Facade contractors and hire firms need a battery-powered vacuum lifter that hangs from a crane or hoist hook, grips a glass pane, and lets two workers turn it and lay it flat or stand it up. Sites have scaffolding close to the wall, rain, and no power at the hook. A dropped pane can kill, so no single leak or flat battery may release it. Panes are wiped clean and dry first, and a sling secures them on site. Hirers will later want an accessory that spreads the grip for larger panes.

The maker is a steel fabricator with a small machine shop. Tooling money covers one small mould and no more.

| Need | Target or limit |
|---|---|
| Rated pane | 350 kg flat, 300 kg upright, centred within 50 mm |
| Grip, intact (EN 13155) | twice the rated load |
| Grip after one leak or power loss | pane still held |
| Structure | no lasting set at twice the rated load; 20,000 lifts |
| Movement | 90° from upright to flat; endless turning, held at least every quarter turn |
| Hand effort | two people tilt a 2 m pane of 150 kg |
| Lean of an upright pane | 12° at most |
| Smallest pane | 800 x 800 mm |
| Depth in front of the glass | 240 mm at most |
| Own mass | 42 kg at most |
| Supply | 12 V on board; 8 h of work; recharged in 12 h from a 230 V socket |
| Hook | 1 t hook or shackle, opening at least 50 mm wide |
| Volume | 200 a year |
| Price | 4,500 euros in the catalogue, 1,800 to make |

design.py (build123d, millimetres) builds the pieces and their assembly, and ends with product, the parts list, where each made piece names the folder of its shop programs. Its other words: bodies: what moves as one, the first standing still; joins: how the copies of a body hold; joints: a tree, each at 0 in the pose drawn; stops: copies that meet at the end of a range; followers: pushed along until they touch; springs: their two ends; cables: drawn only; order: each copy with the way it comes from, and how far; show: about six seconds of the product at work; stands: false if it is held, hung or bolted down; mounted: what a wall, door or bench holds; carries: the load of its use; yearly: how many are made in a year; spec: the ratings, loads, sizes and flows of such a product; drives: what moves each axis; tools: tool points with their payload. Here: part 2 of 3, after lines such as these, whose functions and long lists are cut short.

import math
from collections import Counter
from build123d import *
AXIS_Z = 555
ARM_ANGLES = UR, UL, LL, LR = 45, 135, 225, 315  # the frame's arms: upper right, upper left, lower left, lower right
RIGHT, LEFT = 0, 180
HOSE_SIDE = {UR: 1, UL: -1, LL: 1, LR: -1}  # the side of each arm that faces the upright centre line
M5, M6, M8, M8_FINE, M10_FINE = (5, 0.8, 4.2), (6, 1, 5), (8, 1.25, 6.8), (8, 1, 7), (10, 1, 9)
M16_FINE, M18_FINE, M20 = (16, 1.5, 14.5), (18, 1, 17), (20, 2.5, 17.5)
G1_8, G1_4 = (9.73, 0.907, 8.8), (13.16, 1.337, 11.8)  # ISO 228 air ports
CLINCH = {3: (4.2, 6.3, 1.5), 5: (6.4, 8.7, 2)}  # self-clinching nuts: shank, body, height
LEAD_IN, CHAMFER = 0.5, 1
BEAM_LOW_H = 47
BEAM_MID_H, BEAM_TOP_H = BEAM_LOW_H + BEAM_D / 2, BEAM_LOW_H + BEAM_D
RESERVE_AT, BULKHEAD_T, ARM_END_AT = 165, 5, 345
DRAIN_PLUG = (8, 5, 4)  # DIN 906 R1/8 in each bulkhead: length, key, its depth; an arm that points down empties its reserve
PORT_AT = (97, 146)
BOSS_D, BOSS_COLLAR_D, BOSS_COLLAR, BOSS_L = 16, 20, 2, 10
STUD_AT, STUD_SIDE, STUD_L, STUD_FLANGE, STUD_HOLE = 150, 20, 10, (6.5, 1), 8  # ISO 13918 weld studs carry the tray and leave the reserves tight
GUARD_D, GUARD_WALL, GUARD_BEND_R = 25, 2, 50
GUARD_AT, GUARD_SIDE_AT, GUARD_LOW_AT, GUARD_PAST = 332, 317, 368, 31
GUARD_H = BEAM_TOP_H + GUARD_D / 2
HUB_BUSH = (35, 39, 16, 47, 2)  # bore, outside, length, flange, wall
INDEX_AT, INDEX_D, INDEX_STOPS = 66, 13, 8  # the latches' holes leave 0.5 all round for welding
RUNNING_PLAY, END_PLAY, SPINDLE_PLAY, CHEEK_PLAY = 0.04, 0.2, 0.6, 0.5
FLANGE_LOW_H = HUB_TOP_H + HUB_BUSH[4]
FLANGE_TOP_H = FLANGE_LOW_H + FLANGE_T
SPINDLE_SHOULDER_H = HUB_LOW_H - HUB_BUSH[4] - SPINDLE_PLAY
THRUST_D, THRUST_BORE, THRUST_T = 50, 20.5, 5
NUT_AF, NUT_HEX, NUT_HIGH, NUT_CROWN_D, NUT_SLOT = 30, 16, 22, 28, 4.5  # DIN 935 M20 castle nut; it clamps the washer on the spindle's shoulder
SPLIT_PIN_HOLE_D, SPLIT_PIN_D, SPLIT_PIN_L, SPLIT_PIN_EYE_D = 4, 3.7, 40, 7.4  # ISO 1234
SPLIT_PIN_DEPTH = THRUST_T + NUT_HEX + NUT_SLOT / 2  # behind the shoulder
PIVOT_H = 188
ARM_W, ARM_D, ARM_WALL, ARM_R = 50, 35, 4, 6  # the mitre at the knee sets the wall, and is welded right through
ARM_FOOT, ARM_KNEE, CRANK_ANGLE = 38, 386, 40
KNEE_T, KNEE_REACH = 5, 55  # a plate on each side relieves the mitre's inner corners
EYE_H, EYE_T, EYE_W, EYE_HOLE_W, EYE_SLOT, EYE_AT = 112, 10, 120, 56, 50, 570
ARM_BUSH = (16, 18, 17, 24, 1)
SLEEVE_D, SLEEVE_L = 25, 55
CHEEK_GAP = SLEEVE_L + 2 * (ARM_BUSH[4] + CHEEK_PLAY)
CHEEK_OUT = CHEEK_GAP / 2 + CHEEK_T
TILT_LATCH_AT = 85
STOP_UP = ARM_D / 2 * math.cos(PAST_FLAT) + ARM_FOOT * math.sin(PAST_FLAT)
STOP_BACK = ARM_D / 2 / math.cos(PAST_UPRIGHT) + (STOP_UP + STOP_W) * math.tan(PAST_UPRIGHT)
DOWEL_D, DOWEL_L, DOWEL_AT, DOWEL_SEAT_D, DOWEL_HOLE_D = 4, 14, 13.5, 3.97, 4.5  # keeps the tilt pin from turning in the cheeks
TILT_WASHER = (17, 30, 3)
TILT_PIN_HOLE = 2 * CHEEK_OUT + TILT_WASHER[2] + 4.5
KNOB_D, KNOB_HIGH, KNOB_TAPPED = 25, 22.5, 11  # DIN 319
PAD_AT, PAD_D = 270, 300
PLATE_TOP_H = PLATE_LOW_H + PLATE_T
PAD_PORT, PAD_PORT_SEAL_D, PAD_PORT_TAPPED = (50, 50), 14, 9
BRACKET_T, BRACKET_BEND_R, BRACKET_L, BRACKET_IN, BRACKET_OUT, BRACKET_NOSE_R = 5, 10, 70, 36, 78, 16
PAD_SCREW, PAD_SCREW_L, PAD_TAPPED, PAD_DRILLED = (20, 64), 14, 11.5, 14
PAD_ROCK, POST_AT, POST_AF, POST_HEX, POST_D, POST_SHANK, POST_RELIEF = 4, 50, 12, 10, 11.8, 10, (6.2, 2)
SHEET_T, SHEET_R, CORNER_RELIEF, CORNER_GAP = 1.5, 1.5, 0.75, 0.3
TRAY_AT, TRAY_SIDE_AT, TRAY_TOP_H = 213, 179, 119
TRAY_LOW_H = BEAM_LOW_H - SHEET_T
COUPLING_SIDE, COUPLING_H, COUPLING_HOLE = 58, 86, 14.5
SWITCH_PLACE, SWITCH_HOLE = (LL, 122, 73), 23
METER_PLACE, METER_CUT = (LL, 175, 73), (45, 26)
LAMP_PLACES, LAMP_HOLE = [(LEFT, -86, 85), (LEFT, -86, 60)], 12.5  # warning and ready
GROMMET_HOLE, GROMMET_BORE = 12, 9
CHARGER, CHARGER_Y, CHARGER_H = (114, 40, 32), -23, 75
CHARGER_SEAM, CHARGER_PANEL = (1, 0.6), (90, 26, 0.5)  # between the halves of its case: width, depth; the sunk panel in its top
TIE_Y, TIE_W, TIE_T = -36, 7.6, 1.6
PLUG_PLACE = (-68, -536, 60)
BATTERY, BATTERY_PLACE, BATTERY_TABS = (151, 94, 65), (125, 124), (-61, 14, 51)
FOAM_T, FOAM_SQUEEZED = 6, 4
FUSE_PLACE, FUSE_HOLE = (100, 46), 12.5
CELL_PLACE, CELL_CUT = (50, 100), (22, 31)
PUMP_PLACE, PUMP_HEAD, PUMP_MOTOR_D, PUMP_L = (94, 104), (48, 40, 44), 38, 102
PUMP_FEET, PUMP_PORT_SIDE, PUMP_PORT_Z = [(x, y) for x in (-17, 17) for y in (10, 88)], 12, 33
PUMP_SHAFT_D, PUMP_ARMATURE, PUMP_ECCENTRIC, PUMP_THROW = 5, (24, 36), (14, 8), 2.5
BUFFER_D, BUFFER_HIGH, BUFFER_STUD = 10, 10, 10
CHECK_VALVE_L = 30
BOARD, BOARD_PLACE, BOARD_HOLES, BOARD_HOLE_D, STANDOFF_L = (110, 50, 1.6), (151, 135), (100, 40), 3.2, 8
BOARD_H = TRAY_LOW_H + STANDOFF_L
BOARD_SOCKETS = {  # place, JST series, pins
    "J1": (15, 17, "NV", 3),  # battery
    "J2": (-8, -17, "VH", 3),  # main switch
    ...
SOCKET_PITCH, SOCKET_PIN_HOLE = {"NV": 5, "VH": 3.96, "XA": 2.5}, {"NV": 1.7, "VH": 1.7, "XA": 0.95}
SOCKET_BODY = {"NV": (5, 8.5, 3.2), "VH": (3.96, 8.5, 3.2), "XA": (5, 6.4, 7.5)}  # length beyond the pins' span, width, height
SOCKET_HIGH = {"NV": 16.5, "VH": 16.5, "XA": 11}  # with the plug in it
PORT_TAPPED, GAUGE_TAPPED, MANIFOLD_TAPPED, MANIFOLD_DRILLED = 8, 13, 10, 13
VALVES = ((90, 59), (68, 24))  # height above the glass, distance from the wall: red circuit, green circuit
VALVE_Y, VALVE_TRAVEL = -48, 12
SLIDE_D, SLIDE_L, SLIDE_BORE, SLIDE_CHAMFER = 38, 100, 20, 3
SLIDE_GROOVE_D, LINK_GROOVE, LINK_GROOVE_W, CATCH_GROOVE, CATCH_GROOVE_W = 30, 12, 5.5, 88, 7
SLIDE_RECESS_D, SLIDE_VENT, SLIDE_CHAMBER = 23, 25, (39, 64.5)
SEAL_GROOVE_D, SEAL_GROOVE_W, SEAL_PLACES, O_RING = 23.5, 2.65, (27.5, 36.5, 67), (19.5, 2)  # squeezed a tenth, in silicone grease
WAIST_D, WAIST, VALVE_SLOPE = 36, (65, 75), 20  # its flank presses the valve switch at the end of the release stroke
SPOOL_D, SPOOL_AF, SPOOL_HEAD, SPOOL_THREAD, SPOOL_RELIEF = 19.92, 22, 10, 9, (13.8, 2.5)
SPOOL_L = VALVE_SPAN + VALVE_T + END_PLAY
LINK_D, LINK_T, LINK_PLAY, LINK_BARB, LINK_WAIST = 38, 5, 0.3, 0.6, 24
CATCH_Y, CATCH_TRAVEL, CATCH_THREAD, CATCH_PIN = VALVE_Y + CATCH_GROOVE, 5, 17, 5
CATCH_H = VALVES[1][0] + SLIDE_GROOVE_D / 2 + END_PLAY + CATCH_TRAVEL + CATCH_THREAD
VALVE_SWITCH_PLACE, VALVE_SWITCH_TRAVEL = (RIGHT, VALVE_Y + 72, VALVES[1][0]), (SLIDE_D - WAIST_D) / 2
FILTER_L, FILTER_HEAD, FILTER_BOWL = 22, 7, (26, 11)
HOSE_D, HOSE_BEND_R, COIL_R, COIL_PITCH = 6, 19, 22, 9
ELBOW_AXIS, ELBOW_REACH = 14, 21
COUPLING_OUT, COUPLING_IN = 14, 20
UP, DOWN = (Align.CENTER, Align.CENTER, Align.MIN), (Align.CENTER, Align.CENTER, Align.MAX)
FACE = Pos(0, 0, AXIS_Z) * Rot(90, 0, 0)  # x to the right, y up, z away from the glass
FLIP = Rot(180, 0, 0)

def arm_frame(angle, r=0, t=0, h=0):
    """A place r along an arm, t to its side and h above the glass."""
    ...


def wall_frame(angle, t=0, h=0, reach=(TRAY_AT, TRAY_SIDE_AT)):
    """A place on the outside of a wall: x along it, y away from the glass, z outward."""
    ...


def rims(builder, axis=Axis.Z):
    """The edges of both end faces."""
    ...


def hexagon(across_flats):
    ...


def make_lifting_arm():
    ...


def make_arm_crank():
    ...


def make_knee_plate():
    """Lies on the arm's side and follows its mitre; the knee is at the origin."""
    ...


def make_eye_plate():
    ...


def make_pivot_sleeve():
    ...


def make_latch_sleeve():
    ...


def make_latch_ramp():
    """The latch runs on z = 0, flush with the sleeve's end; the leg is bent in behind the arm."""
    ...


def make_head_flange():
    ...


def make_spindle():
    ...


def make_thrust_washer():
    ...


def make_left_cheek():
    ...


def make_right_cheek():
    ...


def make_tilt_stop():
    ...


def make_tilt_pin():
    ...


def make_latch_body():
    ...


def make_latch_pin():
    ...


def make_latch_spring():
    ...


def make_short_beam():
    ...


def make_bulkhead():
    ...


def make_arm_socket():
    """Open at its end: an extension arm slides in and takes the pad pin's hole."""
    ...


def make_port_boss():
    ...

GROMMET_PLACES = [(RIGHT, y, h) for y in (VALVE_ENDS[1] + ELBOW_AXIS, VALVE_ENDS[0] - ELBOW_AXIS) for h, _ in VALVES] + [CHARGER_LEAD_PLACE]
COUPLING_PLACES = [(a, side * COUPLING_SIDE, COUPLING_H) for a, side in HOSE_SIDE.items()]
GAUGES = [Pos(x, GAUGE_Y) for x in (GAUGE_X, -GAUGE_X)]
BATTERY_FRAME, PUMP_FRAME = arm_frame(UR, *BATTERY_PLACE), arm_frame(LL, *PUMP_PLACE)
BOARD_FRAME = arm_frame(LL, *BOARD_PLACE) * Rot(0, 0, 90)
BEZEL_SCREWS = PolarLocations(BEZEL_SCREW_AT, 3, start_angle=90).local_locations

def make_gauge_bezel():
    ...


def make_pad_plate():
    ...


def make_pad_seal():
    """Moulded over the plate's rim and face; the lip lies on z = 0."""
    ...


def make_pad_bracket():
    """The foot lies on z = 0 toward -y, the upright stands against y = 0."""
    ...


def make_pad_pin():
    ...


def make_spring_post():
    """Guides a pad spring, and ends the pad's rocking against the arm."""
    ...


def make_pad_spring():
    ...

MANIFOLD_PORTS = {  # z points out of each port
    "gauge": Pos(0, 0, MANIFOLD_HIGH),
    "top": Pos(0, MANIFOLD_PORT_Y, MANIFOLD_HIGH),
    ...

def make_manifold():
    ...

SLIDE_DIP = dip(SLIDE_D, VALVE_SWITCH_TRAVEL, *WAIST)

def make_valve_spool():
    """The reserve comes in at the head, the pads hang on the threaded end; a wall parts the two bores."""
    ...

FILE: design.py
def make_valve_slide():
    """Down, its middle ring lies in the outlet's neck and the chamber joins pads and reserve.

    On the way up that ring shuts the reserve; then the lowest ring enters the neck, and the pads vent through the skirt.
    """
    with BuildPart() as slide:
        Cylinder(SLIDE_D / 2, SLIDE_L, align=UP)
        chamfer(rims(slide), SLIDE_CHAMFER)
        for z, width in ((LINK_GROOVE, LINK_GROOVE_W), (CATCH_GROOVE, CATCH_GROOVE_W)):
            with BuildSketch(Plane.XY.offset(z)):
                Circle(SLIDE_D / 2)
                Circle(SLIDE_GROOVE_D / 2, mode=Mode.SUBTRACT)
            extrude(amount=width / 2, both=True, mode=Mode.SUBTRACT)
        with BuildSketch(Plane.XZ):
            Polygon(*[(d / 2, z) for d, z in reversed(SLIDE_DIP)], align=None)
        revolve(axis=Axis.Z, mode=Mode.SUBTRACT)
        Hole(SLIDE_BORE / 2)
        chamfer(slide.edges().group_by(Axis.Z)[-1].sort_by(SortBy.RADIUS)[0], LEAD_IN)
        for start, end in ((0, SLIDE_VENT), SLIDE_CHAMBER):
            with Locations((0, 0, start)):
                Cylinder(SLIDE_RECESS_D / 2, end - start, align=UP, mode=Mode.SUBTRACT)
        with Locations(*[(0, 0, z) for z in SEAL_PLACES]):
            Cylinder(SEAL_GROOVE_D / 2, SEAL_GROOVE_W, mode=Mode.SUBTRACT)
    return slide.part


def make_valve_link():
    """Its two jaws snap into the grooves of the slides, so that these move as one."""
    apart, mouth = math.dist(*VALVES), SLIDE_GROOVE_D - 2 * LINK_BARB
    with BuildPart() as link:
        with BuildSketch() as outline:
            Rectangle(apart, LINK_WAIST)
            with PolarLocations(apart / 2, 2):
                Circle(LINK_D / 2)
                Circle((SLIDE_GROOVE_D + LINK_PLAY) / 2, mode=Mode.SUBTRACT)
                Rectangle(LINK_D, mouth, align=(Align.MIN, Align.CENTER), mode=Mode.SUBTRACT)
            Rectangle(apart + LINK_D / 3, LINK_D + 1, mode=Mode.INTERSECT)
            fillet([v for v in outline.vertices() if abs(v.X) > apart / 2 + LINK_D / 7], 1)
        extrude(amount=LINK_T)
    return link.part


# ---------------------------------------------------------------- standard parts

FLANGE_NUT = (8, 5, 2.1, 11.8, 1)  # DIN 6926 M5: across flats, hexagon, collar, flange, its thickness
BUTTON_HEADS = {3: (5.7, 1.65, 2), 5: (9.5, 2.75, 3), 8: (14, 4.4, 5)}  # ISO 7380: head, height, key


def make_button_screw(d, length):
    head, high, key = BUTTON_HEADS[d]
    with BuildPart() as screw:
        with BuildSketch(Plane.XZ):
            with BuildLine():
                Polyline((0.2 * head, high), (0, high), (0, -length), (0.38 * d, -length), (d / 2, 0.12 * d - length), (d / 2, 0), (head / 2, 0), (head / 2, 0.15 * high))
                RadiusArc((head / 2, 0.15 * high), (0.2 * head, high), -0.6 * head)
            make_face()
        revolve(axis=Axis.Z)
        extrude(Pos(0, 0, high) * hexagon(key), amount=-0.6 * high, mode=Mode.SUBTRACT)
    return screw.part


def make_countersunk_screw(d=6, length=16, head=13.44, key=4):
    with BuildPart() as screw:
        Cylinder(d / 2, length, align=DOWN)
        chamfer(screw.edges().group_by(Axis.Z)[0], 0.6)
        Cone(d / 2, head / 2, (head - d) / 2, align=DOWN)
        extrude(hexagon(key), amount=-2.4, mode=Mode.SUBTRACT)
    return screw.part


def make_nut(d, across_flats, high, collar=0):
    with BuildPart() as nut:
        extrude(hexagon(across_flats), amount=high)
        if collar:
            Cylinder(0.45 * across_flats, high + collar, align=UP)  # holds the nylon ring
        Hole(d / 2)
    return nut.part


def make_castle_nut():
    with BuildPart() as nut:
        extrude(hexagon(NUT_AF), amount=NUT_HEX)
        Cylinder(NUT_CROWN_D / 2, NUT_HIGH, align=UP)
        with Locations((0, 0, NUT_HEX)), PolarLocations(0, 3):
            Box(NUT_SLOT, NUT_AF, NUT_HIGH, align=UP, mode=Mode.SUBTRACT)
        Hole(M20[0] / 2)
    return nut.part


def make_split_pin(spread=60):
    """The eye stands on z = 0; the legs are bent apart behind the nut's crown."""
    wire = SPLIT_PIN_D / 2
    with BuildPart() as pin:
        Cylinder(wire, NUT_CROWN_D + wire / 2, align=DOWN)
        with Locations(Pos(0, 0, SPLIT_PIN_EYE_D / 2 - wire / 2) * Rot(90, 0, 0)):  # half-round wire
            Cylinder(SPLIT_PIN_EYE_D / 2, wire)
            Cylinder(SPLIT_PIN_EYE_D / 2 - wire, wire, mode=Mode.SUBTRACT)
        with Locations(*[Pos(0, 0, -NUT_CROWN_D) * Rot(0, side * spread, 0) for side in (-1, 1)]):
            Cylinder(0.6 * wire, SPLIT_PIN_L - NUT_CROWN_D, align=DOWN)
    return pin.part


def make_drain_plug():
    length, key, key_depth = DRAIN_PLUG
    with BuildPart() as plug:
        Cylinder(G1_8[0] / 2, length, align=DOWN)
        chamfer(rims(plug), LEAD_IN)
        extrude(hexagon(key), amount=-key_depth, mode=Mode.SUBTRACT)
    return plug.part


def make_flange_nut():
    with BuildPart() as nut:
        add(make_nut(M5[0], *FLANGE_NUT[:3]))
        Cylinder(FLANGE_NUT[3] / 2, FLANGE_NUT[4], align=UP)
        Hole(M5[0] / 2)
    return nut.part


def make_weld_stud():
    with BuildPart() as stud:
        Cylinder(STUD_FLANGE[0] / 2, STUD_FLANGE[1], align=UP)
        Cylinder(M5[0] / 2, STUD_L, align=UP)
        chamfer(stud.edges().group_by(Axis.Z)[-1], LEAD_IN)
    return stud.part


def make_ring(bore, d, high):
    with BuildPart() as ring:
        Cylinder(d / 2, high, align=UP)
        Hole(bore / 2)
    return ring.part


def make_dowel():
    with BuildPart() as dowel:
        Cylinder(DOWEL_D / 2, DOWEL_L, align=UP)
        chamfer(rims(dowel), DOWEL_D / 10)
    return dowel.part


def make_clinch_nut(d):
    shank, body, high = CLINCH[d]
    with BuildPart() as nut:
        Cylinder(body / 2, high, align=UP)
        Cylinder(shank / 2, 0.9, align=DOWN)
        Hole(d / 2)
    return nut.part


def make_flanged_bush(bore, d, length, flange, wall):
    with BuildPart() as bush:
        Cylinder(d / 2, length - wall, align=DOWN)
        chamfer(bush.edges().group_by(Axis.Z)[0], 0.3 * wall)
        Cylinder(flange / 2, wall, align=UP)
        Hole(bore / 2)
        fillet(bush.edges().group_by(Axis.Z)[-1].sort_by(SortBy.RADIUS)[0], 0.9 * wall)
    return bush.part


def make_ball_knob():
    with BuildPart() as ball:
        with Locations((0, 0, KNOB_HIGH - KNOB_D / 2)):
            Sphere(KNOB_D / 2)
        split(bisect_by=Plane.XY, keep=Keep.TOP)
        Cylinder(M6[0] / 2, KNOB_TAPPED + 1, align=UP, mode=Mode.SUBTRACT)
    return ball.part


LINCH_D, LINCH_L, LINCH_HEAD, LINCH_RING, LINCH_WIRE = 4.5, 42, (8.5, 8), 45, 2  # DIN 11023


def make_linch_pin():
    with BuildPart() as pin:
        Cylinder(LINCH_HEAD[0] / 2, LINCH_HEAD[1], align=UP)
        Cylinder(LINCH_D / 2, LINCH_L, align=DOWN)
        chamfer(rims(pin), 1.2)
        with Locations(Pos(0, 0, LINCH_HEAD[1] / 2) * Rot(0, 90, 0)):
            Hole(LINCH_WIRE / 2 + 0.15)
    return pin.part


def make_linch_ring():
    r, out = (LINCH_RING - LINCH_WIRE) / 2, (LINCH_HEAD[0] + LINCH_WIRE) / 2
    drop = r + math.sqrt(r * r - out * out)
    plane = Plane(Pos(0, 0, LINCH_HEAD[1] / 2) * Rot(90 + math.degrees(math.asin((LINCH_D + LINCH_WIRE + 0.1) / 2 / drop)), 0, 0))
    with BuildPart() as ring:
        with BuildLine(plane) as path:
            Line((0.5, 0), (out, 0))
            ThreePointArc((out, 0), (0, -drop), (-out, 0))
            Line((-out, 0), (-0.5, 0))
            fillet([v for v in path.vertices() if abs(v.X) > 1], 1.5 * LINCH_WIRE)
        with BuildSketch(Plane((0.5, 0, LINCH_HEAD[1] / 2), z_dir=(1, 0, 0))):
            Circle(LINCH_WIRE / 2)
        sweep(path=path.wires()[0])
    return ring.part


def make_r_clip(d=2.5, length=45, pin=12):
    grip, loop, bend, y = (pin + d) / 2 + 0.05, 2.4 * d, 2 * d, 3.2 * d
    x = math.sqrt((grip + bend) ** 2 - y**2)
    back = -x - math.sqrt((bend + loop) ** 2 - (y - loop) ** 2)
    f, g = loop / (loop + bend), grip / (grip + bend)
    tip = length + back - loop - d / 2
    with BuildPart() as clip:
        with BuildLine() as wire:
            Line((tip, 0), (back, 0))
            a = TangentArc((back, 0), (back + f * (-x - back), loop + f * (y - loop)), tangent=(-1, 0))
            b = TangentArc(a @ 1, (-g * x, g * y), tangent=a % 1)
            c = TangentArc(b @ 1, (g * x, g * y), tangent=b % 1)
            TangentArc(c @ 1, (x + 0.77 * bend, y - 0.64 * bend), tangent=c % 1)
        with BuildSketch(Plane((tip, 0, 0), z_dir=(-1, 0, 0))):
            Circle(d / 2)
        sweep(path=wire.line)
    return clip.part


def make_tube_plug(head=4, deep=13):
    with BuildPart() as plug:
        Cylinder(GUARD_D / 2, head, align=UP)
        fillet(plug.edges().group_by(Axis.Z)[-1], 0.4 * head)
        Cylinder(GUARD_D / 2 - GUARD_WALL - 1.2, deep, align=DOWN)
        with Locations(*[(0, 0, -2.8 * k) for k in range(1, 5)]):
            Cylinder(GUARD_D / 2 - GUARD_WALL, 0.9, align=UP)
        Cylinder(GUARD_D / 2 - GUARD_WALL - 2.8, deep, align=DOWN, mode=Mode.SUBTRACT)
    return plug.part


def make_o_ring():
    with BuildPart() as ring:
        Torus(sum(O_RING) / 2, O_RING[1] / 2)
    return ring.part


def make_grommet(d=15, flange=1.6, deep=6, barb=0.5):
    """A snap bushing: two sprung fingers catch behind the wall."""
    r = GROMMET_HOLE / 2 - 0.05
    with BuildPart() as grommet:
        Cylinder(d / 2, flange, align=UP)
        Cylinder(r, deep, align=DOWN)
        with BuildSketch(Plane.XZ):
            Polygon((r - 1, -SHEET_T), (r - 1, -deep), (r - 0.3, -deep), (r + barb, -SHEET_T - 0.5), (r + barb, -SHEET_T), align=None)
            mirror(about=Plane.YZ)
        extrude(amount=1.5, both=True)
        Hole(GROMMET_BORE / 2)
        fillet(grommet.edges().group_by(Axis.Z)[-1], 0.5 * flange)
    return grommet.part


def make_lead_clip(grip=3.2, jaw=1.6, flange=1.6):
    """Snaps into the wall like a grommet; the lead is pressed in between its jaws."""
    with BuildPart() as clip:
        add(make_grommet(flange=flange))
        Cylinder(GROMMET_BORE / 2 + 1, flange, align=UP)  # closes the bore
        with BuildSketch(Plane.YZ):
            with Locations((0, flange + grip + jaw / 2)):
                Circle(grip + jaw)
                Circle(grip, mode=Mode.SUBTRACT)
                Rectangle(1.4 * grip, 2 * grip, align=(Align.CENTER, Align.MIN), mode=Mode.SUBTRACT)
        extrude(amount=4, both=True)
    return clip.part


def port_stud(across_flats, high, thread=G1_8, length=6):
    """The hexagon and thread of an air fitting; it seats on z = 0."""
    with BuildPart() as stud:
        extrude(hexagon(across_flats), amount=high)
        Cylinder(thread[0] / 2, length, align=DOWN)
        chamfer(stud.edges().group_by(Axis.Z)[0], 0.6 * thread[1])
    return stud.part


AIRWAY_D, ELBOW_D, ELBOW_HEX, COLLAR, INSERTED = 4.2, 12.8, (13, 5), 2.5, 17


def make_elbow_stud():
    with BuildPart() as stud:
        add(port_stud(*ELBOW_HEX))
        Cylinder(AIRWAY_D / 2 + 1, ELBOW_HEX[1] + 4, align=UP)  # the body swivels on this
        Hole(AIRWAY_D / 2)
    return stud.part


def make_elbow_body():
    with BuildPart() as body:
        with Locations((0, 0, ELBOW_AXIS)):
            Cylinder(ELBOW_D / 2, ELBOW_AXIS - ELBOW_HEX[1], align=DOWN)
        with Locations(Pos(0, 0, ELBOW_AXIS) * Rot(0, 90, 0)):
            Cylinder(ELBOW_D / 2, ELBOW_REACH - COLLAR, align=UP)
            Sphere(ELBOW_D / 2)
            Cylinder(HOSE_D / 2 + 2, ELBOW_REACH, align=UP)  # the release collar
            with Locations((0, 0, ELBOW_REACH)):
                Cylinder(AIRWAY_D / 2, ELBOW_REACH, align=DOWN, mode=Mode.SUBTRACT)
                Cylinder(HOSE_D / 2 + 0.1, INSERTED, align=DOWN, mode=Mode.SUBTRACT)
        Cylinder(AIRWAY_D / 2 + 1, ELBOW_HEX[1] + 4, align=UP, mode=Mode.SUBTRACT)
        Cylinder(AIRWAY_D / 2 - 0.1, ELBOW_AXIS, align=UP, mode=Mode.SUBTRACT)
    return body.part


def make_check_valve():
    with BuildPart() as valve:
        add(port_stud(14, 8))
        Cylinder(6.5, CHECK_VALVE_L - 2.5, align=UP)
        Cylinder(HOSE_D / 2 + 2, CHECK_VALVE_L, align=UP)
        Hole(AIRWAY_D / 2)
        with Locations((0, 0, CHECK_VALVE_L)):
            Cylinder(HOSE_D / 2 + 0.1, 14, align=DOWN, mode=Mode.SUBTRACT)
    return valve.part


FILTER_CORE_D = 14


def make_air_filter():
    with BuildPart() as strainer:
        add(port_stud(17, FILTER_HEAD))
        Cylinder(FILTER_CORE_D / 2, FILTER_L, align=UP)
        with Locations((0, 0, FILTER_L)):
            Cylinder(9.5, FILTER_L - FILTER_HEAD - FILTER_BOWL[1], align=DOWN)
        chamfer(strainer.edges().group_by(Axis.Z)[-1], 1)
        Hole(AIRWAY_D / 2)
        with Locations((0, 0, FILTER_L)):
            Cylinder(G1_8[0] / 2, PORT_TAPPED, align=DOWN, mode=Mode.SUBTRACT)
    return strainer.part


def make_filter_bowl(wall=1.5):
    with BuildPart() as bowl:
        with Locations((0, 0, FILTER_HEAD + FILTER_BOWL[1] / 2)):
            Cylinder(FILTER_BOWL[0] / 2, FILTER_BOWL[1])
            fillet(rims(bowl), wall)
            Cylinder(FILTER_BOWL[0] / 2 - wall, FILTER_BOWL[1] - 2 * wall, mode=Mode.SUBTRACT)
        Hole(FILTER_CORE_D / 2)
    return bowl.part


def make_coupling():
    with BuildPart() as coupling:
        extrude(hexagon(17), amount=5)
        Cylinder(7, COUPLING_OUT - 2.5, align=UP)
        Cylinder(HOSE_D / 2 + 2, COUPLING_OUT, align=UP)
        Cylinder(7, COUPLING_IN - 2.5, align=DOWN)  # M14 x 1
        Cylinder(HOSE_D / 2 + 2, COUPLING_IN, align=DOWN)
        Hole(HOSE_D / 2 + 0.1)
    return coupling.part


VACUUM_SWITCH_LEAD = (0, 16, 26)


def make_vacuum_switch():
    with BuildPart() as switch:
        add(port_stud(19, 8))
        with Locations((0, 0, 8)):
            Cylinder(12, 28, align=UP)
        fillet(switch.edges().group_by(Axis.Z)[-1], 2)
        with Locations(Pos(VACUUM_SWITCH_LEAD) * Rot(-90, 0, 0)):
            Cylinder(4, 8, align=DOWN)
        with Locations((0, 0, 2)):
            Cylinder(1.5, 8, align=DOWN, mode=Mode.SUBTRACT)
    return switch.part


VALVE_SWITCH_NOSE, VALVE_SWITCH_L, PLUNGER_D, PLUNGER_L = 1.4, 22, 4, 6


def make_valve_switch():
    """The tip of its plunger is at z = 0."""
    with BuildPart() as switch:
        with Locations((0, 0, -VALVE_SWITCH_NOSE)):
            Cylinder(M8_FINE[0] / 2, VALVE_SWITCH_L, align=DOWN)
        chamfer(rims(switch), LEAD_IN)
        Cylinder((PLUNGER_D + RUNNING_PLAY) / 2, PLUNGER_L + 2 * VALVE_SWITCH_TRAVEL, align=DOWN, mode=Mode.SUBTRACT)
    return switch.part


def make_valve_switch_plunger():
    with BuildPart() as plunger:
        with Locations((0, 0, -PLUNGER_D / 2)):
            Sphere(PLUNGER_D / 2)
            Cylinder(PLUNGER_D / 2, PLUNGER_L - PLUNGER_D / 2, align=DOWN)
    return plunger.part


# The gauge's thread takes sealant, so that its dial can be set upright.
GAUGE_D, GAUGE_DEPTH, GAUGE_NECK, GAUGE_STUD, GAUGE_REST = 62, 27.5, 8, 11, -135
GAUGE_SWEEP = 270
GAUGE_READING = 0.75 * GAUGE_SWEEP  # the pointer's turn at -0.75 bar
DIAL_Z = GAUGE_NECK + GAUGE_DEPTH - 5


def make_gauge_stem():
    with BuildPart() as stem:
        Box(14, 14, GAUGE_NECK, align=UP)
        Cylinder(G1_4[0] / 2, GAUGE_STUD, align=DOWN)
        chamfer(stem.edges().group_by(Axis.Z)[0], G1_4[1] / 2)
        Cylinder(2.5, GAUGE_STUD + 2, align=DOWN)
        Cylinder(1.25, GAUGE_STUD + 2, align=DOWN, mode=Mode.SUBTRACT)
    return stem.part


def make_gauge_case():
    with BuildPart() as case:
        with Locations((0, 0, GAUGE_NECK)):
            Cylinder(GAUGE_D / 2 - 1, GAUGE_DEPTH, align=UP)
        fillet(case.edges().group_by(Axis.Z)[0], 2)
        with Locations((0, 0, DIAL_Z - 1)):
            Cylinder(GAUGE_D / 2, 6, align=UP)
        fillet(case.edges().group_by(Axis.Z)[-1], 0.9)
        with Locations((0, 0, DIAL_Z)):
            Cylinder(GAUGE_D / 2 - 2.5, 5, align=UP, mode=Mode.SUBTRACT)
    return case.part


def make_gauge_dial():
    with BuildPart() as dial:
        with BuildSketch(Plane.XY.offset(DIAL_Z)):
            Circle(GAUGE_D / 2 - 2.6)
            with PolarLocations(0.385 * GAUGE_D, 51, -45, GAUGE_SWEEP, endpoint=True):
                Rectangle(0.03 * GAUGE_D, 0.005 * GAUGE_D, mode=Mode.SUBTRACT)
            with PolarLocations(0.37 * GAUGE_D, 11, -45, GAUGE_SWEEP, endpoint=True):
                Rectangle(0.06 * GAUGE_D, 0.012 * GAUGE_D, mode=Mode.SUBTRACT)
        extrude(amount=0.5)
    return dial.part


def make_gauge_pointer():
    with BuildPart() as pointer:
        with BuildSketch(Plane(Pos(0, 0, DIAL_Z + 0.7) * Rot(0, 0, GAUGE_REST))):
            Circle(0.05 * GAUGE_D)
            Polygon(*[(x * GAUGE_D, y * GAUGE_D) for x, y in ((-0.025, -0.13), (0.025, -0.13), (0.004, 0.36), (-0.004, 0.36))], align=None)
        extrude(amount=0.5)
    return pointer.part


def make_catch_body():
    with BuildPart() as body:
        add(port_stud(13, 6, M10_FINE, CATCH_THREAD))
        Hole(CATCH_PIN / 2 + 0.03)
    return body.part


def make_catch_pin(low=6.3, r=10.5, high=20):
    with BuildPart() as plunger:
        with Locations((0, 0, low + 1)):
            Cylinder(CATCH_PIN / 2, CATCH_THREAD + CATCH_TRAVEL + low + 1, align=DOWN)
        chamfer(plunger.edges().group_by(Axis.Z)[0], 0.4)
        with BuildSketch(Plane.XZ):
            with BuildLine():
                neck = Spline((0.62 * r, low), (0.94 * r, low + 0.55 * high), tangents=((-0.1, 1), (1, 0.9)))
                rim = ThreePointArc(neck @ 1, (r, low + 0.65 * high), (0.93 * r, low + 0.76 * high))
                crown = Spline(rim @ 1, (0, low + high), tangents=((-0.6, 0.5), (-1, 0)))
                Polyline(crown @ 1, (0, low), neck @ 0)
            make_face()
        revolve(axis=Axis.Z)
    return plunger.part


PUMP_AXIS = Pos(0, 0, PUMP_HEAD[2] / 2) * Rot(-90, 0, 0)


def pump_rotor(play):
    """Armature, shaft and the eccentric that works the diaphragm; with play, the room in which they turn."""
    with BuildPart() as rotor:
        with Locations(PUMP_AXIS * Pos(0, 0, PUMP_HEAD[1] / 2)):
            Cylinder(PUMP_SHAFT_D / 2 + play / 20, PUMP_L + 2 - PUMP_HEAD[1] / 2, align=UP)
            with Locations((0 if play else PUMP_THROW, 0)):
                Cylinder(PUMP_ECCENTRIC[0] / 2 + (PUMP_THROW + play if play else 0), PUMP_ECCENTRIC[1] + play)
        with Locations(PUMP_AXIS * Pos(0, 0, (PUMP_HEAD[1] + PUMP_L) / 2)):
            Cylinder(PUMP_ARMATURE[0] / 2 + play, PUMP_ARMATURE[1] + play)
    return rotor.part


def make_pump_rotor():
    return pump_rotor(0)


def make_pump_head():
    with BuildPart() as head:
        Box(*PUMP_HEAD, align=(Align.CENTER, Align.MIN, Align.MIN))
        fillet(head.edges().filter_by(Axis.Z), 3)
        with Locations((0, PUMP_HEAD[1] / 2, PUMP_HEAD[2])):
            with GridLocations(PUMP_HEAD[0] - 10, PUMP_HEAD[1] - 10, 2, 2):
                Cylinder(3, 2, align=DOWN, mode=Mode.SUBTRACT)  # the head's own screws
        with Locations(Pos(-PUMP_HEAD[0] / 2, PUMP_HEAD[1] / 2, PUMP_PORT_Z) * Rot(0, -90, 0)):
            Cylinder(5, 6, align=UP)  # silencer on the exhaust
        with Locations(*[Pos(x, 0, PUMP_PORT_Z) * Rot(90, 0, 0) for x in (-PUMP_PORT_SIDE, PUMP_PORT_SIDE)]):
            Cylinder(G1_8[0] / 2, PORT_TAPPED, align=DOWN, mode=Mode.SUBTRACT)
        with Locations(*PUMP_FEET):
            Cylinder(2, BUFFER_STUD + 1, align=UP, mode=Mode.SUBTRACT)
        add(pump_rotor(0.4), mode=Mode.SUBTRACT)
    return head.part


def make_pump_motor():
    with BuildPart() as motor:
        with Locations(PUMP_AXIS * Pos(0, 0, PUMP_HEAD[1])):
            Cylinder(PUMP_MOTOR_D / 2, PUMP_L - PUMP_HEAD[1], align=UP)
        fillet(motor.edges().group_by(Axis.Y)[-1], 2)
        with Locations((0, PUMP_FEET[1][1])):
            Box(PUMP_HEAD[0] - 4, 12, BUFFER_STUD + 3, align=UP)
        with Locations(*PUMP_FEET):
            Cylinder(2, BUFFER_STUD + 1, align=UP, mode=Mode.SUBTRACT)
        add(pump_rotor(0.4), mode=Mode.SUBTRACT)
    return motor.part


def make_buffer_plate():
    with BuildPart() as plate:
        Cylinder(BUFFER_D / 2 - 0.3, 1, align=UP)
        Cylinder(2, BUFFER_STUD, align=DOWN)
        chamfer(plate.edges().group_by(Axis.Z)[0], 0.5)
    return plate.part


def make_buffer_rubber():
    with BuildPart() as rubber:
        with Locations((0, 0, BUFFER_HIGH / 2)):
            Cylinder(BUFFER_D / 2, BUFFER_HIGH - 2)
    return rubber.part


def make_battery():
    """It lies on its side, with the tabs toward -y."""
    with BuildPart() as battery:
        Box(*BATTERY, align=UP)
        fillet(battery.edges().filter_by(Axis.Y), 2)
        with Locations(*[(BATTERY_TABS[0], -BATTERY[1] / 2, z) for z in BATTERY_TABS[1:]]):
            Box(6, 6, 4, align=(Align.CENTER, Align.MAX, Align.CENTER))  # 4.8 mm tabs with their sleeved receptacles
    return battery.part


def make_board_socket(series, pins):
    """A keyed header with its plug in it."""
    pitch, high, (ends, width, header_high) = SOCKET_PITCH[series], SOCKET_HIGH[series], SOCKET_BODY[series]
    length, latch = (pins - 1) * pitch + ends, 2
    with BuildPart() as socket:
        Box(length, width, header_high, align=UP)
        Box(length, width - latch, high, align=UP)
        with Locations((0, (width - latch) / 2, 0)):
            Box(pitch, latch, high - 4, align=(Align.CENTER, Align.MIN, Align.MIN))  # key and latch
    return socket.part


def make_charger():
    with BuildPart() as charger:
        Box(*CHARGER, align=UP)
        fillet(charger.edges().filter_by(Axis.Z) + charger.edges().group_by(Axis.Z)[-1], 4)
        with BuildSketch(Plane.XY.offset(CHARGER[2] / 2)):
            Rectangle(*CHARGER[:2])
            RectangleRounded(*[side - 2 * CHARGER_SEAM[1] for side in CHARGER[:2]], 4 - CHARGER_SEAM[1], mode=Mode.SUBTRACT)
        extrude(amount=CHARGER_SEAM[0] / 2, both=True, mode=Mode.SUBTRACT)
        with BuildSketch(Plane.XY.offset(CHARGER[2])):
            RectangleRounded(*CHARGER_PANEL[:2], 2)
        extrude(amount=-CHARGER_PANEL[2], mode=Mode.SUBTRACT)
        for way in (-1, 1):
            with Locations(Pos(way * CHARGER[0] / 2, 0, CHARGER[2] / 2) * Rot(0, 90 * way, 0)):
                Cone(6, 4.5, 8, align=UP)  # bend relief
    return charger.part


def make_cable_tie():
    """Round the charger, and through two slots behind the wall."""
    with BuildPart() as tie:
        with BuildSketch(Plane.YZ):
            with Locations((0, (CHARGER[2] - SHEET_T) / 2)):
                RectangleRounded(CHARGER[1] + 2 * TIE_T, CHARGER[2] + SHEET_T + 2 * TIE_T, TIE_T + 0.1)
                Rectangle(CHARGER[1], CHARGER[2] + SHEET_T, mode=Mode.SUBTRACT)
        extrude(amount=TIE_W / 2, both=True)
        with Locations((0, 0, CHARGER[2])):
            Box(TIE_W + 2 * TIE_T, 4 * TIE_T, 4 * TIE_T, align=UP)  # the ratchet head
        with Locations((0, 0, CHARGER[2] + TIE_T)):
            Box(TIE_W + 0.6, 2.4 * TIE_T, 3 * TIE_T, align=UP, mode=Mode.SUBTRACT)
    return tie.part


PLUG_L = 53


def make_mains_plug():
    with BuildPart() as plug:
        with BuildSketch():
            Circle(18.4)
            with GridLocations(36.8, 0, 2, 1):
                Rectangle(5, 5.4, mode=Mode.SUBTRACT)
            with GridLocations(0, 34, 1, 2):
                Rectangle(7.5, 20, mode=Mode.SUBTRACT)
        extrude(amount=17.5)
        with Locations((0, 0, 17.5)):
            Cylinder(19.25, 4, align=UP)
        with BuildSketch(Plane.XY.offset(21.5)):
            Circle(19.25)
        with BuildSketch(Plane.XY.offset(PLUG_L - 7)):
            RectangleRounded(25, 19, 6)
        loft()
        with Locations((0, 0, PLUG_L)):
            Cylinder(5, 7, align=DOWN)
        with GridLocations(19, 0, 2, 1):
            Cylinder(2.4, 19, align=DOWN)  # CEE 7/17 pins
    return plug.part


SWITCH_DEPTH, SWITCH_TABS, ROCKER_R, ROCKER_TIP = 25, 3.5, 9.6, 10


def make_switch_body():
    r = SWITCH_HOLE / 2 - 0.15
    with BuildPart() as body:
        Cylinder(13, 2.2, align=UP)
        fillet(body.edges().group_by(Axis.Z)[-1], 1.1)
        Cylinder(r, 17, align=DOWN)
        with BuildSketch(Plane.XZ):  # sprung wings
            Polygon((r - 1, -0.8), (r - 1, -16), (r - 0.2, -16), (r + 0.9, -2.9), (r, -SHEET_T), align=None)
            mirror(about=Plane.YZ)
        extrude(amount=2.5, both=True)
        Sphere(ROCKER_R + 0.2, mode=Mode.SUBTRACT)
        with Locations((0, -SWITCH_TABS, -16), (0, SWITCH_TABS, -16)):
            Box(6.3, 0.8, SWITCH_DEPTH - 16, align=DOWN)
    return body.part


def make_switch_rocker():
    with BuildPart() as rocker:
        with Locations(Rot(ROCKER_TIP, 0, 0)):
            Sphere(ROCKER_R)
            with Locations((0, 0, -ROCKER_R / 2)):
                Box(30, 30, 10, align=DOWN, mode=Mode.SUBTRACT)
            for side, align in ((1, Align.MIN), (-1, Align.MAX)):
                with Locations(Pos(0, 0, 2) * Rot(side * ROCKER_TIP, 0, 0)):
                    Box(30, 30, 20, align=(Align.CENTER, align, Align.MIN), mode=Mode.SUBTRACT)
    return rocker.part


METER_DEPTH = 22


def make_meter_case():
    with BuildPart() as meter:
        with BuildSketch():
            RectangleRounded(METER_CUT[0] + 4, METER_CUT[1] + 4, 3)
        extrude(amount=5)
        chamfer(meter.edges().group_by(Axis.Z)[-1], 1.5)
        Box(METER_CUT[0] - 0.3, METER_CUT[1] - 0.3, METER_DEPTH, align=DOWN)
        with Locations((0, 0, -SHEET_T)):
            Box(METER_CUT[0] + 1, 8, 4, align=DOWN)  # sprung catches
        with Locations((0, 0, 4)):
            Box(38, 19, 1, align=UP, mode=Mode.SUBTRACT)
    return meter.part


def make_meter_window():
    with BuildPart() as window:
        with Locations((0, 0, 4)):
            Box(38, 19, 0.8, align=UP)
    return window.part


FUSE_D, FUSE_THREAD, FUSE_DEPTH, FUSE_SIDE_TAB = 12, 10, 36, (-5.5, 0, -15.5)


def make_fuse_holder():
    with BuildPart() as holder:
        Cylinder(FUSE_D / 2 + 1.5, 3, align=UP)
        Cylinder(FUSE_D / 2, 9, align=UP)  # the slotted cap that carries the fuse
        with Locations((0, 0, 9)):
            Box(FUSE_D, 1.2, 1.5, align=DOWN, mode=Mode.SUBTRACT)
        Cylinder(FUSE_D / 2, FUSE_THREAD, align=DOWN)
        Cylinder(FUSE_D / 2 - 2, FUSE_DEPTH - 7, align=DOWN)
        Box(4.8, 3.5, FUSE_DEPTH, align=DOWN)  # the end tab, sleeved
        with Locations(FUSE_SIDE_TAB):
            Box(5, 3.5, 4.8, align=(Align.MIN, Align.CENTER, Align.CENTER))
    return holder.part


CELL, CELL_HOLDER_DEPTH, CELL_FLANGE, CELL_LEAD = (17.5, 26.5, 48.5), 52, 2, (CELL_CUT[0] / 2 - 0.15, 8, -26)  # 6LR61 block
CELL_LUGS = (8, CELL[1] + 2, 1)  # the lid clips in at both ends


def make_cell_holder():
    with BuildPart() as holder:
        with BuildSketch():
            RectangleRounded(CELL_CUT[0] + 5, CELL_CUT[1] + 5, 2)
        extrude(amount=CELL_FLANGE)
        Box(CELL_CUT[0] - 0.3, CELL_CUT[1] - 0.3, CELL_HOLDER_DEPTH, align=DOWN)
        with Locations((0, 0, -SHEET_T)):
            Box(8, CELL_CUT[1] + 1, 4, align=DOWN)  # sprung catches
        with Locations((0, 0, CELL_FLANGE)):
            Box(CELL[0] + 1, CELL[1] + 1, CELL[2] + CELL_FLANGE, align=DOWN, mode=Mode.SUBTRACT)
        Box(*CELL_LUGS, align=UP, mode=Mode.SUBTRACT)
    return holder.part


def make_cell_lid():
    with BuildPart() as lid:
        Box(CELL[0] + 1, CELL[1] + 1, CELL_FLANGE, align=UP)
        Box(*CELL_LUGS, align=UP)
        with Locations((0, CELL[1] / 3, CELL_FLANGE)):
            Box(CELL[0] / 2, 2, 3, align=UP)  # finger catch
    return lid.part


def make_cell():
    with BuildPart() as cell:
        Box(*CELL, align=DOWN)
        fillet(cell.edges().filter_by(Axis.Z), 2)
    return cell.part


LAMP_D, LAMP_DEPTH = 12, 24


def make_lamp_bezel():
    with BuildPart() as bezel:
        Cylinder(LAMP_D / 2 + 1, 2, align=UP)
        chamfer(bezel.edges().group_by(Axis.Z)[-1], 0.7)
        Cylinder(LAMP_D / 2, LAMP_DEPTH, align=DOWN)
        chamfer(bezel.edges().group_by(Axis.Z)[0], 0.4)
        Cylinder(4, 4, mode=Mode.SUBTRACT)
    return bezel.part


def make_lamp_lens():
    with BuildPart() as lens:
        with Locations((0, 0, -2)):
            Cylinder(3.97, 5.5, align=UP)
        fillet(lens.edges().group_by(Axis.Z)[-1], 1.4)
    return lens.part

# ---------------------------------------------------------------- places in the product


def at(angle=0, r=0, t=0, h=0):
    return FACE * arm_frame(angle, r, t, h)


def on_wall(angle, t=0, h=0, out=0):
    return FACE * wall_frame(angle, t, h) * Pos(0, 0, out)


def raised(frames, h):
    return [FACE * frame * Pos(0, 0, h) for frame in frames]


PIVOT = Pos(0, -PIVOT_H, AXIS_Z)
TO_RIGHT, TO_LEFT = Rot(0, 90, 0), Rot(0, -90, 0)
CHEEKS = [PIVOT * Location(Plane((x, 0, 0), x_dir=(0, -1, 0), z_dir=(-1, 0, 0))) for x in (-CHEEK_GAP / 2, CHEEK_OUT)]
LATCHES = [PIVOT * Pos(CHEEK_GAP / 2, 0, TILT_LATCH_AT) * TO_RIGHT, at(0, 0, -INDEX_AT, FLANGE_LOW_H)]
RAMP = PIVOT * Location(Plane((SLEEVE_L / 2, 0, TILT_LATCH_AT), x_dir=(0, 0, 1), z_dir=(-1, 0, 0)))
SPLIT_PIN = at(0, 0, NUT_CROWN_D / 2, SPINDLE_SHOULDER_H - SPLIT_PIN_DEPTH) * Rot(-90, 0, 0)
LINCH = PIVOT * Pos(TILT_PIN_HOLE - CHEEK_OUT, 0, 0) * Rot(0, 0, -90) * Pos(0, 0, ARM_BUSH[0] / 2)
PADS = [at(a, PAD_AT) for a in ARM_ANGLES]
PAD_SIDES = [pad * Rot(0, 0, turn) for pad in PADS for turn in (0, 180)]
PAD_PINS = [pad * Pos(0, -BRACKET_IN - BRACKET_T, BEAM_MID_H) * Rot(90, 0, 0) for pad in PADS]
POSTS = [side * Pos(POST_AT, 0, PLATE_TOP_H) for side in PAD_SIDES]
BOSSES = [at(a, r, 0, BEAM_TOP_H) for a in (LL, UR, LR) for r in PORT_AT]
DRAINS = [at(a, RESERVE_AT + DRAIN_PLUG[0], 0, BEAM_MID_H) * Location(Plane.YZ) for a in ARM_ANGLES]
GUARD_ENDS = [at(a, GUARD_AT, HOSE_SIDE[a] * GUARD_PAST, GUARD_H) * Rot(-90 * HOSE_SIDE[a], 0, 0) for a in (UR, UL)]
MANIFOLDS = raised(GAUGES, BEAM_LOW_H)
DIALS = [manifold * MANIFOLD_PORTS["gauge"] for manifold in MANIFOLDS]
VACUUM_SWITCHES = [manifold * MANIFOLD_PORTS[-side] * Rot(0, 0, -90 * side) for manifold, side in zip(MANIFOLDS, (1, -1))]
SPOOLS = [at(0, TRAY_SIDE_AT + out, VALVE_Y, h) * Rot(-90, 0, 0) for h, out in VALVES]
LINK = (at(0, TRAY_SIDE_AT + (VALVES[0][1] + VALVES[1][1]) / 2, VALVE_Y + LINK_GROOVE - LINK_T / 2, (VALVES[0][0] + VALVES[1][0]) / 2) * Rot(-90, 0, 0)
        * Rot(0, 0, -math.degrees(math.atan2(VALVES[0][0] - VALVES[1][0], VALVES[0][1] - VALVES[1][1]))))
CATCH = at(0, TRAY_SIDE_AT + VALVES[1][1], CATCH_Y, CATCH_H)
VALVE_SWITCH = on_wall(*VALVE_SWITCH_PLACE, VALVES[1][1] - WAIST_D / 2)
FILTERS = [spool * Pos(0, 0, -SPOOL_THREAD) * FLIP for spool in SPOOLS]
BATTERY_SEAT = FACE * BATTERY_FRAME * Pos(0, 0, TRAY_LOW_H)
FUSE = at(UR, *FUSE_PLACE, TRAY_LOW_H) * FLIP
CELL_SEAT = at(LL, *CELL_PLACE, TRAY_LOW_H) * FLIP
LAMPS = [on_wall(*place) for place in LAMP_PLACES]
PUMP = FACE * PUMP_FRAME * Pos(0, 0, BEAM_LOW_H + BUFFER_HIGH)
CHECK_VALVES = [PUMP * Pos(x, 0, PUMP_PORT_Z) * Rot(90, 0, 0) for x in (-PUMP_PORT_SIDE, PUMP_PORT_SIDE)]
SOCKETS = {name: FACE * BOARD_FRAME * Pos(x, y, BOARD_H + BOARD[2]) * Rot(0, 0, 0 if y > 0 else 180) for name, (x, y, *_) in BOARD_SOCKETS.items()}
CHARGER_SEAT = on_wall(LEFT, -CHARGER_Y, CHARGER_H)
COUPLINGS = [on_wall(*place) for place in COUPLING_PLACES]
GROMMETS = [on_wall(*place) for place in GROMMET_PLACES]
PLUG = at(0, *PLUG_PLACE) * Rot(-90, 0, 0)

aimed = lambda port, turn: port * Rot(0, 0, turn)
ELBOWS = {  # each swivels on its stud toward its hose
    **{("pad", a): aimed(pad * Pos(*PAD_PORT, PLATE_TOP_H), 90 if HOSE_SIDE[a] > 0 else 0) for a, pad in zip(ARM_ANGLES, PADS)},
    **{name: aimed(boss * Pos(0, 0, BOSS_COLLAR), turn) for boss, (name, turn) in zip(BOSSES, (
        ("red link low", -115), ("red from pump", 115), ("red link high", 115), ("red to valve", -45), ("green from pump", -90), ("green to valve", 105)))},
    **{("inlet", k): aimed(spool * Pos(0, 0, SPOOL_L + SPOOL_HEAD), 180) for k, spool in enumerate(SPOOLS)},
    **{("outlet", k): aimed(strainer * Pos(0, 0, FILTER_L), 180) for k, strainer in enumerate(FILTERS)},
    **{(port, side): aimed(manifold * MANIFOLD_PORTS[name], turn) for manifold, side in zip(MANIFOLDS, (1, -1))
       for port, name, turn in (("upper pad", "top", 90 + 70 * side), ("lower pad", "end", 90), ("supply", side, -90 - 15 * side))},
}

# ---------------------------------------------------------------- hoses and wires inside the housing


def spot(angle, r, t, h):
    return at(angle, r, t, h).position


def point(frame, x=0, y=0, z=0):
    return (frame * Pos(x, y, z)).position


def way(frame, x=0, y=0, z=1):
    return [round(v, 6) for v in (point(frame, x, y, z) - frame.position).normalized()]


def from_elbow(name, straight):
    return [point(ELBOWS[name], ELBOW_REACH + run, 0, ELBOW_AXIS) for run in (0, straight)]


def to_elbow(name, straight):
    return from_elbow(name, straight)[::-1]


def rounded(corners, radius, body="frame"):
    """Points and directions along straight runs that are joined by bends of one radius."""
    ways = [(b - a).normalized() for a, b in zip(corners, corners[1:])]
    line = [(corners[0], ways[0])]
    for corner, before, after in zip(corners[1:], ways, ways[1:]):
        back = radius * math.tan(math.radians(before.get_angle(after)) / 2)
        line += [(corner - before * back, before), (corner + after * back, after)]
    line.append((corners[-1], ways[-1]))
    kept = [stop for stop, later in zip(line, line[1:]) if (later[0] - stop[0]).length > 1] + line[-1:]
    return [[body, list(place), list(heading)] for place, heading in kept]


def cable(d, finish, *corners):
    return {"d": d, "finish": finish, "through": rounded(corners, HOSE_BEND_R if d == HOSE_D else 3.2 * d)}


def coiled_hose(angle, finish):
    """From the coupling in the wall, coiled beside the arm, to the pad; the coil stretches over an extension arm."""
    side, pad = HOSE_SIDE[angle], f"pad {ARM_ANGLES.index(angle) + 1}"
    start, axis_t, axis_h = TRAY_AT + COUPLING_OUT + COIL_R, COUPLING_SIDE + COIL_R, COUPLING_H - COIL_R
    through = [["frame", list(spot(angle, TRAY_AT + COUPLING_OUT, side * COUPLING_SIDE, COUPLING_H)), way(at(angle), 1, 0, 0)]]
    for quarter in range(34 if side > 0 else 35):
        sin, cos = math.sin(quarter * math.pi / 2), math.cos(quarter * math.pi / 2)
        place = spot(angle, start + quarter * COIL_PITCH / 4, side * (axis_t + COIL_R * sin), axis_h + COIL_R * cos)
        through.append(["frame", list(place), way(at(angle), COIL_PITCH / (2 * math.pi), side * COIL_R * cos, -COIL_R * sin)])
    if side < 0:  # round the arm's end to the far side
        through.append([pad, list(spot(angle, ARM_END_AT + 36, 15, PLATE_TOP_H + ELBOW_AXIS)), way(at(angle), 0, 1, 0)])
    elbow = ELBOWS["pad", angle]
    through.append([pad, list(point(elbow, ELBOW_REACH, 0, ELBOW_AXIS)), way(elbow, -1, 0, 0)])
    return {"d": HOSE_D, "finish": finish, "through": through}


def to_coupling(angle, straight):
    return [point(COUPLINGS[ARM_ANGLES.index(angle)], z=-COUPLING_IN - run) for run in (straight, 0)]


def to_socket(name, h, pin=0):
    """Down from the height h into a plug on the board, pin half pitches from its middle."""
    series = BOARD_SOCKETS[name][2]
    return [point(SOCKETS[name], pin * SOCKET_PITCH[series] / 2, 0, z) for z in (h - BOARD_H - BOARD[2], SOCKET_HIGH[series])]


RED, GREEN, BLACK = "#c81e1e plastic", "#0f7a52 plastic", "black plastic"
POLES = ((-1, RED), (1, BLACK))
BATTERY_POLES = [point(BATTERY_SEAT, BATTERY_TABS[0], -BATTERY[1] / 2 - 6, z) for z in BATTERY_TABS[1:]]
LOW_LANE, MID_LANE, HIGH_LANE, WIRE_LANE = 106, 114.5, 117, 101  # heights at which hoses and wires cross the beams

hoses = [
    *[coiled_hose(a, RED if HOSE_SIDE[a] > 0 else GREEN) for a in ARM_ANGLES],
    # pump to the reserves
    cable(HOSE_D, GREEN, point(CHECK_VALVES[0], z=CHECK_VALVE_L), spot(LL, 82, 52, 90), spot(LL, 44, 52, 94), spot(LL, 44, PORT_AT[0], MID_LANE), to_elbow("green from pump", 0)[1]),
    cable(HOSE_D, RED, point(CHECK_VALVES[1], z=CHECK_VALVE_L), spot(LL, 106, 64, 90), *to_elbow("red from pump", 14)),
    # the two halves of the red reserve
    cable(HOSE_D, RED, *from_elbow("red link low", 12), *[spot(a, 96, 0, MID_LANE) for a in (180, 155, 130, 105, 85)], *to_elbow("red link high", 12)),
    # reserves to the valve
    cable(HOSE_D, RED, *from_elbow("red to valve", 10), point(GROMMETS[0], z=-16), to_elbow(("inlet", 0), 0)[1]),
    cable(HOSE_D, GREEN, *from_elbow("green to valve", 60), spot(0, 168, 0, MID_LANE), spot(0, 166, 32, 96), spot(0, 157, 58, 68), point(GROMMETS[1], z=-22), to_elbow(("inlet", 1), 0)[1]),
    # valve to the manifolds
    cable(HOSE_D, RED, from_elbow(("outlet", 0), 0)[0], point(GROMMETS[2], z=-25), *to_elbow(("supply", 1), 14)),
    cable(HOSE_D, GREEN, from_elbow(("outlet", 1), 0)[0], point(GROMMETS[3], z=-24), spot(0, 155, -93, 111), spot(LL, 178, 175, 111), spot(LL, 178, -30, 111),
          spot(0, -160, -72, 104), *to_elbow(("supply", -1), 20)),
    # manifolds to the pads, in diagonal pairs
    cable(HOSE_D, RED, *from_elbow(("upper pad", 1), 18), spot(0, 86, 60, LOW_LANE), spot(UR, 122, -8, LOW_LANE), spot(UR, 122, 45, LOW_LANE), *to_coupling(UR, 30)),
    cable(HOSE_D, GREEN, *from_elbow(("upper pad", -1), 18), spot(0, -86, 60, LOW_LANE), spot(UL, 122, 8, LOW_LANE), spot(UL, 160, -22, 109), *to_coupling(UL, 12)),
    cable(HOSE_D, RED, *from_elbow(("lower pad", 1), 20), spot(LR, 122, 10, 107), spot(LL, 124, 122, 107), *to_coupling(LL, 30)),
    cable(HOSE_D, GREEN, *from_elbow(("lower pad", -1), 20), spot(LL, 122, -10, HIGH_LANE), spot(LL, 112, 60, HIGH_LANE), spot(LL, 58, 125, HIGH_LANE), *to_coupling(LR, 36)),
]

wires = [
    # battery, its plus by way of the fuse; a loop in each lead lets the battery out through the hatch
    cable(2.4, RED, BATTERY_POLES[0], spot(UR, 64, 62, 59.5), spot(UR, 70, 62, 88), spot(UR, 84, 52, 88), spot(UR, 84, FUSE_PLACE[1], 61), point(FUSE, *FUSE_SIDE_TAB)),
    *[cable(2.4, finish, *start, spot(UR, 72 - lane, 26, WIRE_LANE),
            *[spot(a, 70 - lane, 0, WIRE_LANE) for a in (35, 5, -25, -55)], spot(LL, 46, 43 - lane, WIRE_LANE), spot(LL, 66, 46 - lane, 64), spot(LL, 123 + lane, 56 - lane, 64),
            spot(LL, 123 + lane, 120, 82 + 2 * pin), *to_socket("J1", 82 + 2 * pin, 2 * pin))
      for (pin, finish), lane, start in zip(POLES, (0, 4), (
          [point(FUSE, z=-FUSE_DEPTH), spot(UR, *FUSE_PLACE, WIRE_LANE), spot(UR, 76, 42, WIRE_LANE)],
          [BATTERY_POLES[1], spot(UR, 64, 62, 96.5), spot(UR, 56, 60, 54), spot(UR, 58, 42, 54), spot(UR, 62, 42, WIRE_LANE)]))],
    # pump
    *[cable(2, finish, point(PUMP, PUMP_MOTOR_D / 2, PUMP_L - 9 + 2 * pin, PUMP_HEAD[2] / 2), spot(LL, 134 - 2 * pin, 197 + 2 * pin, 82 - 2 * pin), *to_socket("J3", 84 - 2 * pin, pin)) for pin, finish in POLES],
    # main switch and meter
    *[cable(2, RED, point(on_wall(*SWITCH_PLACE), 0, pin * SWITCH_TABS, -SWITCH_DEPTH), spot(LL, 181, 122 - 2 * pin, 73 + pin * SWITCH_TABS), spot(LL, 181, 125 - 2 * pin, 91), *to_socket("J2", 91, 2 * pin)) for pin, _ in POLES],
    *[cable(1.6, finish, point(on_wall(*METER_PLACE), -2 * pin, 0, -METER_DEPTH), spot(LL, 182, 175 - 2 * pin, 73), spot(LL, 182, 174 - 2 * pin, 86), *to_socket("J5", 86, pin)) for pin, finish in POLES],
    # vacuum switches, four cores each
    cable(3.4, BLACK, point(VACUUM_SWITCHES[0], *VACUUM_SWITCH_LEAD), spot(0, 88.5, 2, WIRE_LANE), spot(-25, 78, 0, WIRE_LANE), spot(-55, 76, 0, WIRE_LANE), spot(LL, 43, 49, WIRE_LANE),
          spot(LL, 54, 52, 72), spot(LL, 110, 72, 72), spot(LL, 126, 78, 87), *to_socket("J6", 87)),
    cable(3.4, BLACK, point(VACUUM_SWITCHES[1], *VACUUM_SWITCH_LEAD), spot(0, -88.5, 2, WIRE_LANE), spot(205, 78, 0, WIRE_LANE), spot(LL, 78, 40, WIRE_LANE),
          spot(LL, 100, 46, 80), spot(LL, 140, 66, 80), spot(LL, 143, 100, 88), *to_socket("J7", 88)),
    # charger, lamps, valve switch and back-up cell, two cores each
    cable(3.6, BLACK, point(CHARGER_SEAT, -CHARGER[0] / 2 - 8, 0, CHARGER[2] / 2), spot(0, -195, 62, 73), point(GROMMETS[4], z=-16), spot(0, -165, 20, 88), spot(0, -170, -50, WIRE_LANE),
          spot(0, -170, -92, WIRE_LANE), spot(LL, 186, 10, WIRE_LANE), spot(LL, 171, 50, WIRE_LANE), *to_socket("J4", WIRE_LANE)),
    *[cable(3.2, BLACK, point(lamp, z=-LAMP_DEPTH), spot(0, -142, 86, h), spot(0, -148 - lane, 50, h), spot(0, -148 - lane, 30, 86), spot(0, -148 - lane, -20, WIRE_LANE),
            spot(LL, 158 + lane, -35, WIRE_LANE), spot(LL, 158 + lane, 40, WIRE_LANE), *to_socket("J8", WIRE_LANE - 5 - lane, pin))
      for lamp, (_, _, h), lane, pin in zip(LAMPS, LAMP_PLACES, (0, 4.5), (-2, 2))],
    cable(3, BLACK, point(VALVE_SWITCH, z=-VALVE_SWITCH_NOSE - VALVE_SWITCH_L), spot(0, 150, 24, 68), spot(0, 150, 18, 88), spot(0, 150, -20, WIRE_LANE),
          spot(LL, -40, 160, WIRE_LANE), spot(LL, 40, 160, WIRE_LANE), spot(LL, 70, 160, 104), *to_socket("J9", 104)),
    cable(2.8, BLACK, point(CELL_SEAT, *CELL_LEAD), spot(LL, 119.5, 92, 71.5), spot(LL, 122, 118, 90), *to_socket("J10", 90)),
    # mains lead of the charger
    cable(6.4, BLACK, point(CHARGER_SEAT, CHARGER[0] / 2 + 8, 0, CHARGER[2] / 2), spot(0, -195, -104, CHARGER_H), spot(0, -197, -132, 104), spot(LL, 236, 10, 104),
          spot(LL, 234, 105, 100), spot(0, PLUG_PLACE[0], -330, PLUG_PLACE[2]), point(PLUG, z=PLUG_L)),
]

if __name__ == "__main__":
    knee_plate, short_beam, bulkhead, arm_socket, port_boss = make_knee_plate(), make_short_beam(), make_bulkhead(), make_arm_socket(), make_port_boss()
    latch_body, latch_pin, latch_spring, knob = make_latch_body(), make_latch_pin(), make_latch_spring(), make_ball_knob()
    pad_plate, pad_seal, pad_bracket, pad_pin = make_pad_plate(), make_pad_seal(), make_pad_bracket(), make_pad_pin()
    spring_post, pad_spring, r_clip = make_spring_post(), make_pad_spring(), make_r_clip()
    manifold, spool, slide, bezel = make_manifold(), make_valve_spool(), make_valve_slide(), make_gauge_bezel()
    arm_bush, hub_bush, tube_plug, grommet = make_flanged_bush(*ARM_BUSH), make_flanged_bush(*HUB_BUSH), make_tube_plug(), make_grommet()
    elbow_stud, elbow_body, coupling, check_valve = make_elbow_stud(), make_elbow_body(), make_coupling(), make_check_valve()
    gauge_stem, gauge_case, gauge_dial, gauge_pointer = make_gauge_stem(), make_gauge_case(), make_gauge_dial(), make_gauge_pointer()
    vacuum_switch, air_filter, filter_bowl, o_ring, drain_plug = make_vacuum_switch(), make_air_filter(), make_filter_bowl(), make_o_ring(), make_drain_plug()
    lamp_bezel, lamp_lens, lamp_nut = make_lamp_bezel(), make_lamp_lens(), make_nut(LAMP_D, 15, 2.5)
    buffer_plate, buffer_rubber, weld_stud, flange_nut = make_buffer_plate(), make_buffer_rubber(), make_weld_stud(), make_flange_nut()
    socket = {name: make_board_socket(series, pins) for name, (_, _, series, pins) in BOARD_SOCKETS.items()}
    m3x6, m5x6, m5x10, m8x14 = make_button_screw(3, 6), make_button_screw(5, 6), make_button_screw(5, 10), make_button_screw(8, PAD_SCREW_L)
    disc_screw, clinch_m3, clinch_m5, standoff = make_countersunk_screw(), make_clinch_nut(3), make_clinch_nut(5), make_ring(3, CLINCH[3][0], STANDOFF_L)
    spool_nut, coupling_nut, buffer_nut = make_nut(M16_FINE[0], 19, 2.8), make_nut(14, 17, 4), make_nut(4, 7, 3.2, 1.8)
    bezel_holes = [gauge * hole for gauge in GAUGES for hole in BEZEL_SCREWS]
    strap_top = BATTERY[2] + FOAM_SQUEEZED

    assembly = Compound(children=[
        PIVOT * make_lifting_arm(),  # Lifting arm-1
        PIVOT * Pos(0, 0, ARM_KNEE) * Rot(-CRANK_ANGLE, 0, 0) * make_arm_crank(),  # Arm crank-1
        *[PIVOT * Pos(side * (ARM_W + KNEE_T) / 2, 0, ARM_KNEE) * knee_plate for side in (1, -1)],  # Knee plate
        at(0, 0, EYE_AT, EYE_H - EYE_T) * make_eye_plate(),  # Eye plate-1
        PIVOT * Pos(-SLEEVE_L / 2, 0, 0) * TO_RIGHT * make_pivot_sleeve(),  # Pivot sleeve-1
        PIVOT * Pos(-SLEEVE_L / 2, 0, TILT_LATCH_AT) * TO_RIGHT * make_latch_sleeve(),  # Latch sleeve-1
        RAMP * make_latch_ramp(),  # Latch ramp-1
        *[PIVOT * turn * Pos(0, 0, SLEEVE_L / 2) * arm_bush for turn in (TO_RIGHT, TO_LEFT)],  # Tilt bush

        at(h=FLANGE_LOW_H) * make_head_flange(),  # Head flange-1
        at(h=FLANGE_TOP_H) * make_spindle(),  # Spindle-1
        CHEEKS[0] * make_left_cheek(),  # Left cheek-1
        CHEEKS[1] * make_right_cheek(),  # Right cheek-1
        PIVOT * Pos(0, STOP_BACK, STOP_UP) * make_tilt_stop(),  # Tilt stop-1
        PIVOT * Pos(-CHEEK_OUT, 0, 0) * TO_LEFT * make_tilt_pin(),  # Tilt pin-1
        PIVOT * Pos(-CHEEK_GAP / 2, 0, DOWEL_AT) * TO_LEFT * make_dowel(),  # Dowel-1
        PIVOT * Pos(CHEEK_OUT, 0, 0) * TO_RIGHT * make_ring(*TILT_WASHER),  # Tilt washer-1
        LINCH * make_linch_pin(),  # Linch pin-1
        LINCH * make_linch_ring(),  # Linch pin ring-1
        at(h=SPINDLE_SHOULDER_H - THRUST_T) * make_thrust_washer(),  # Thrust washer-1
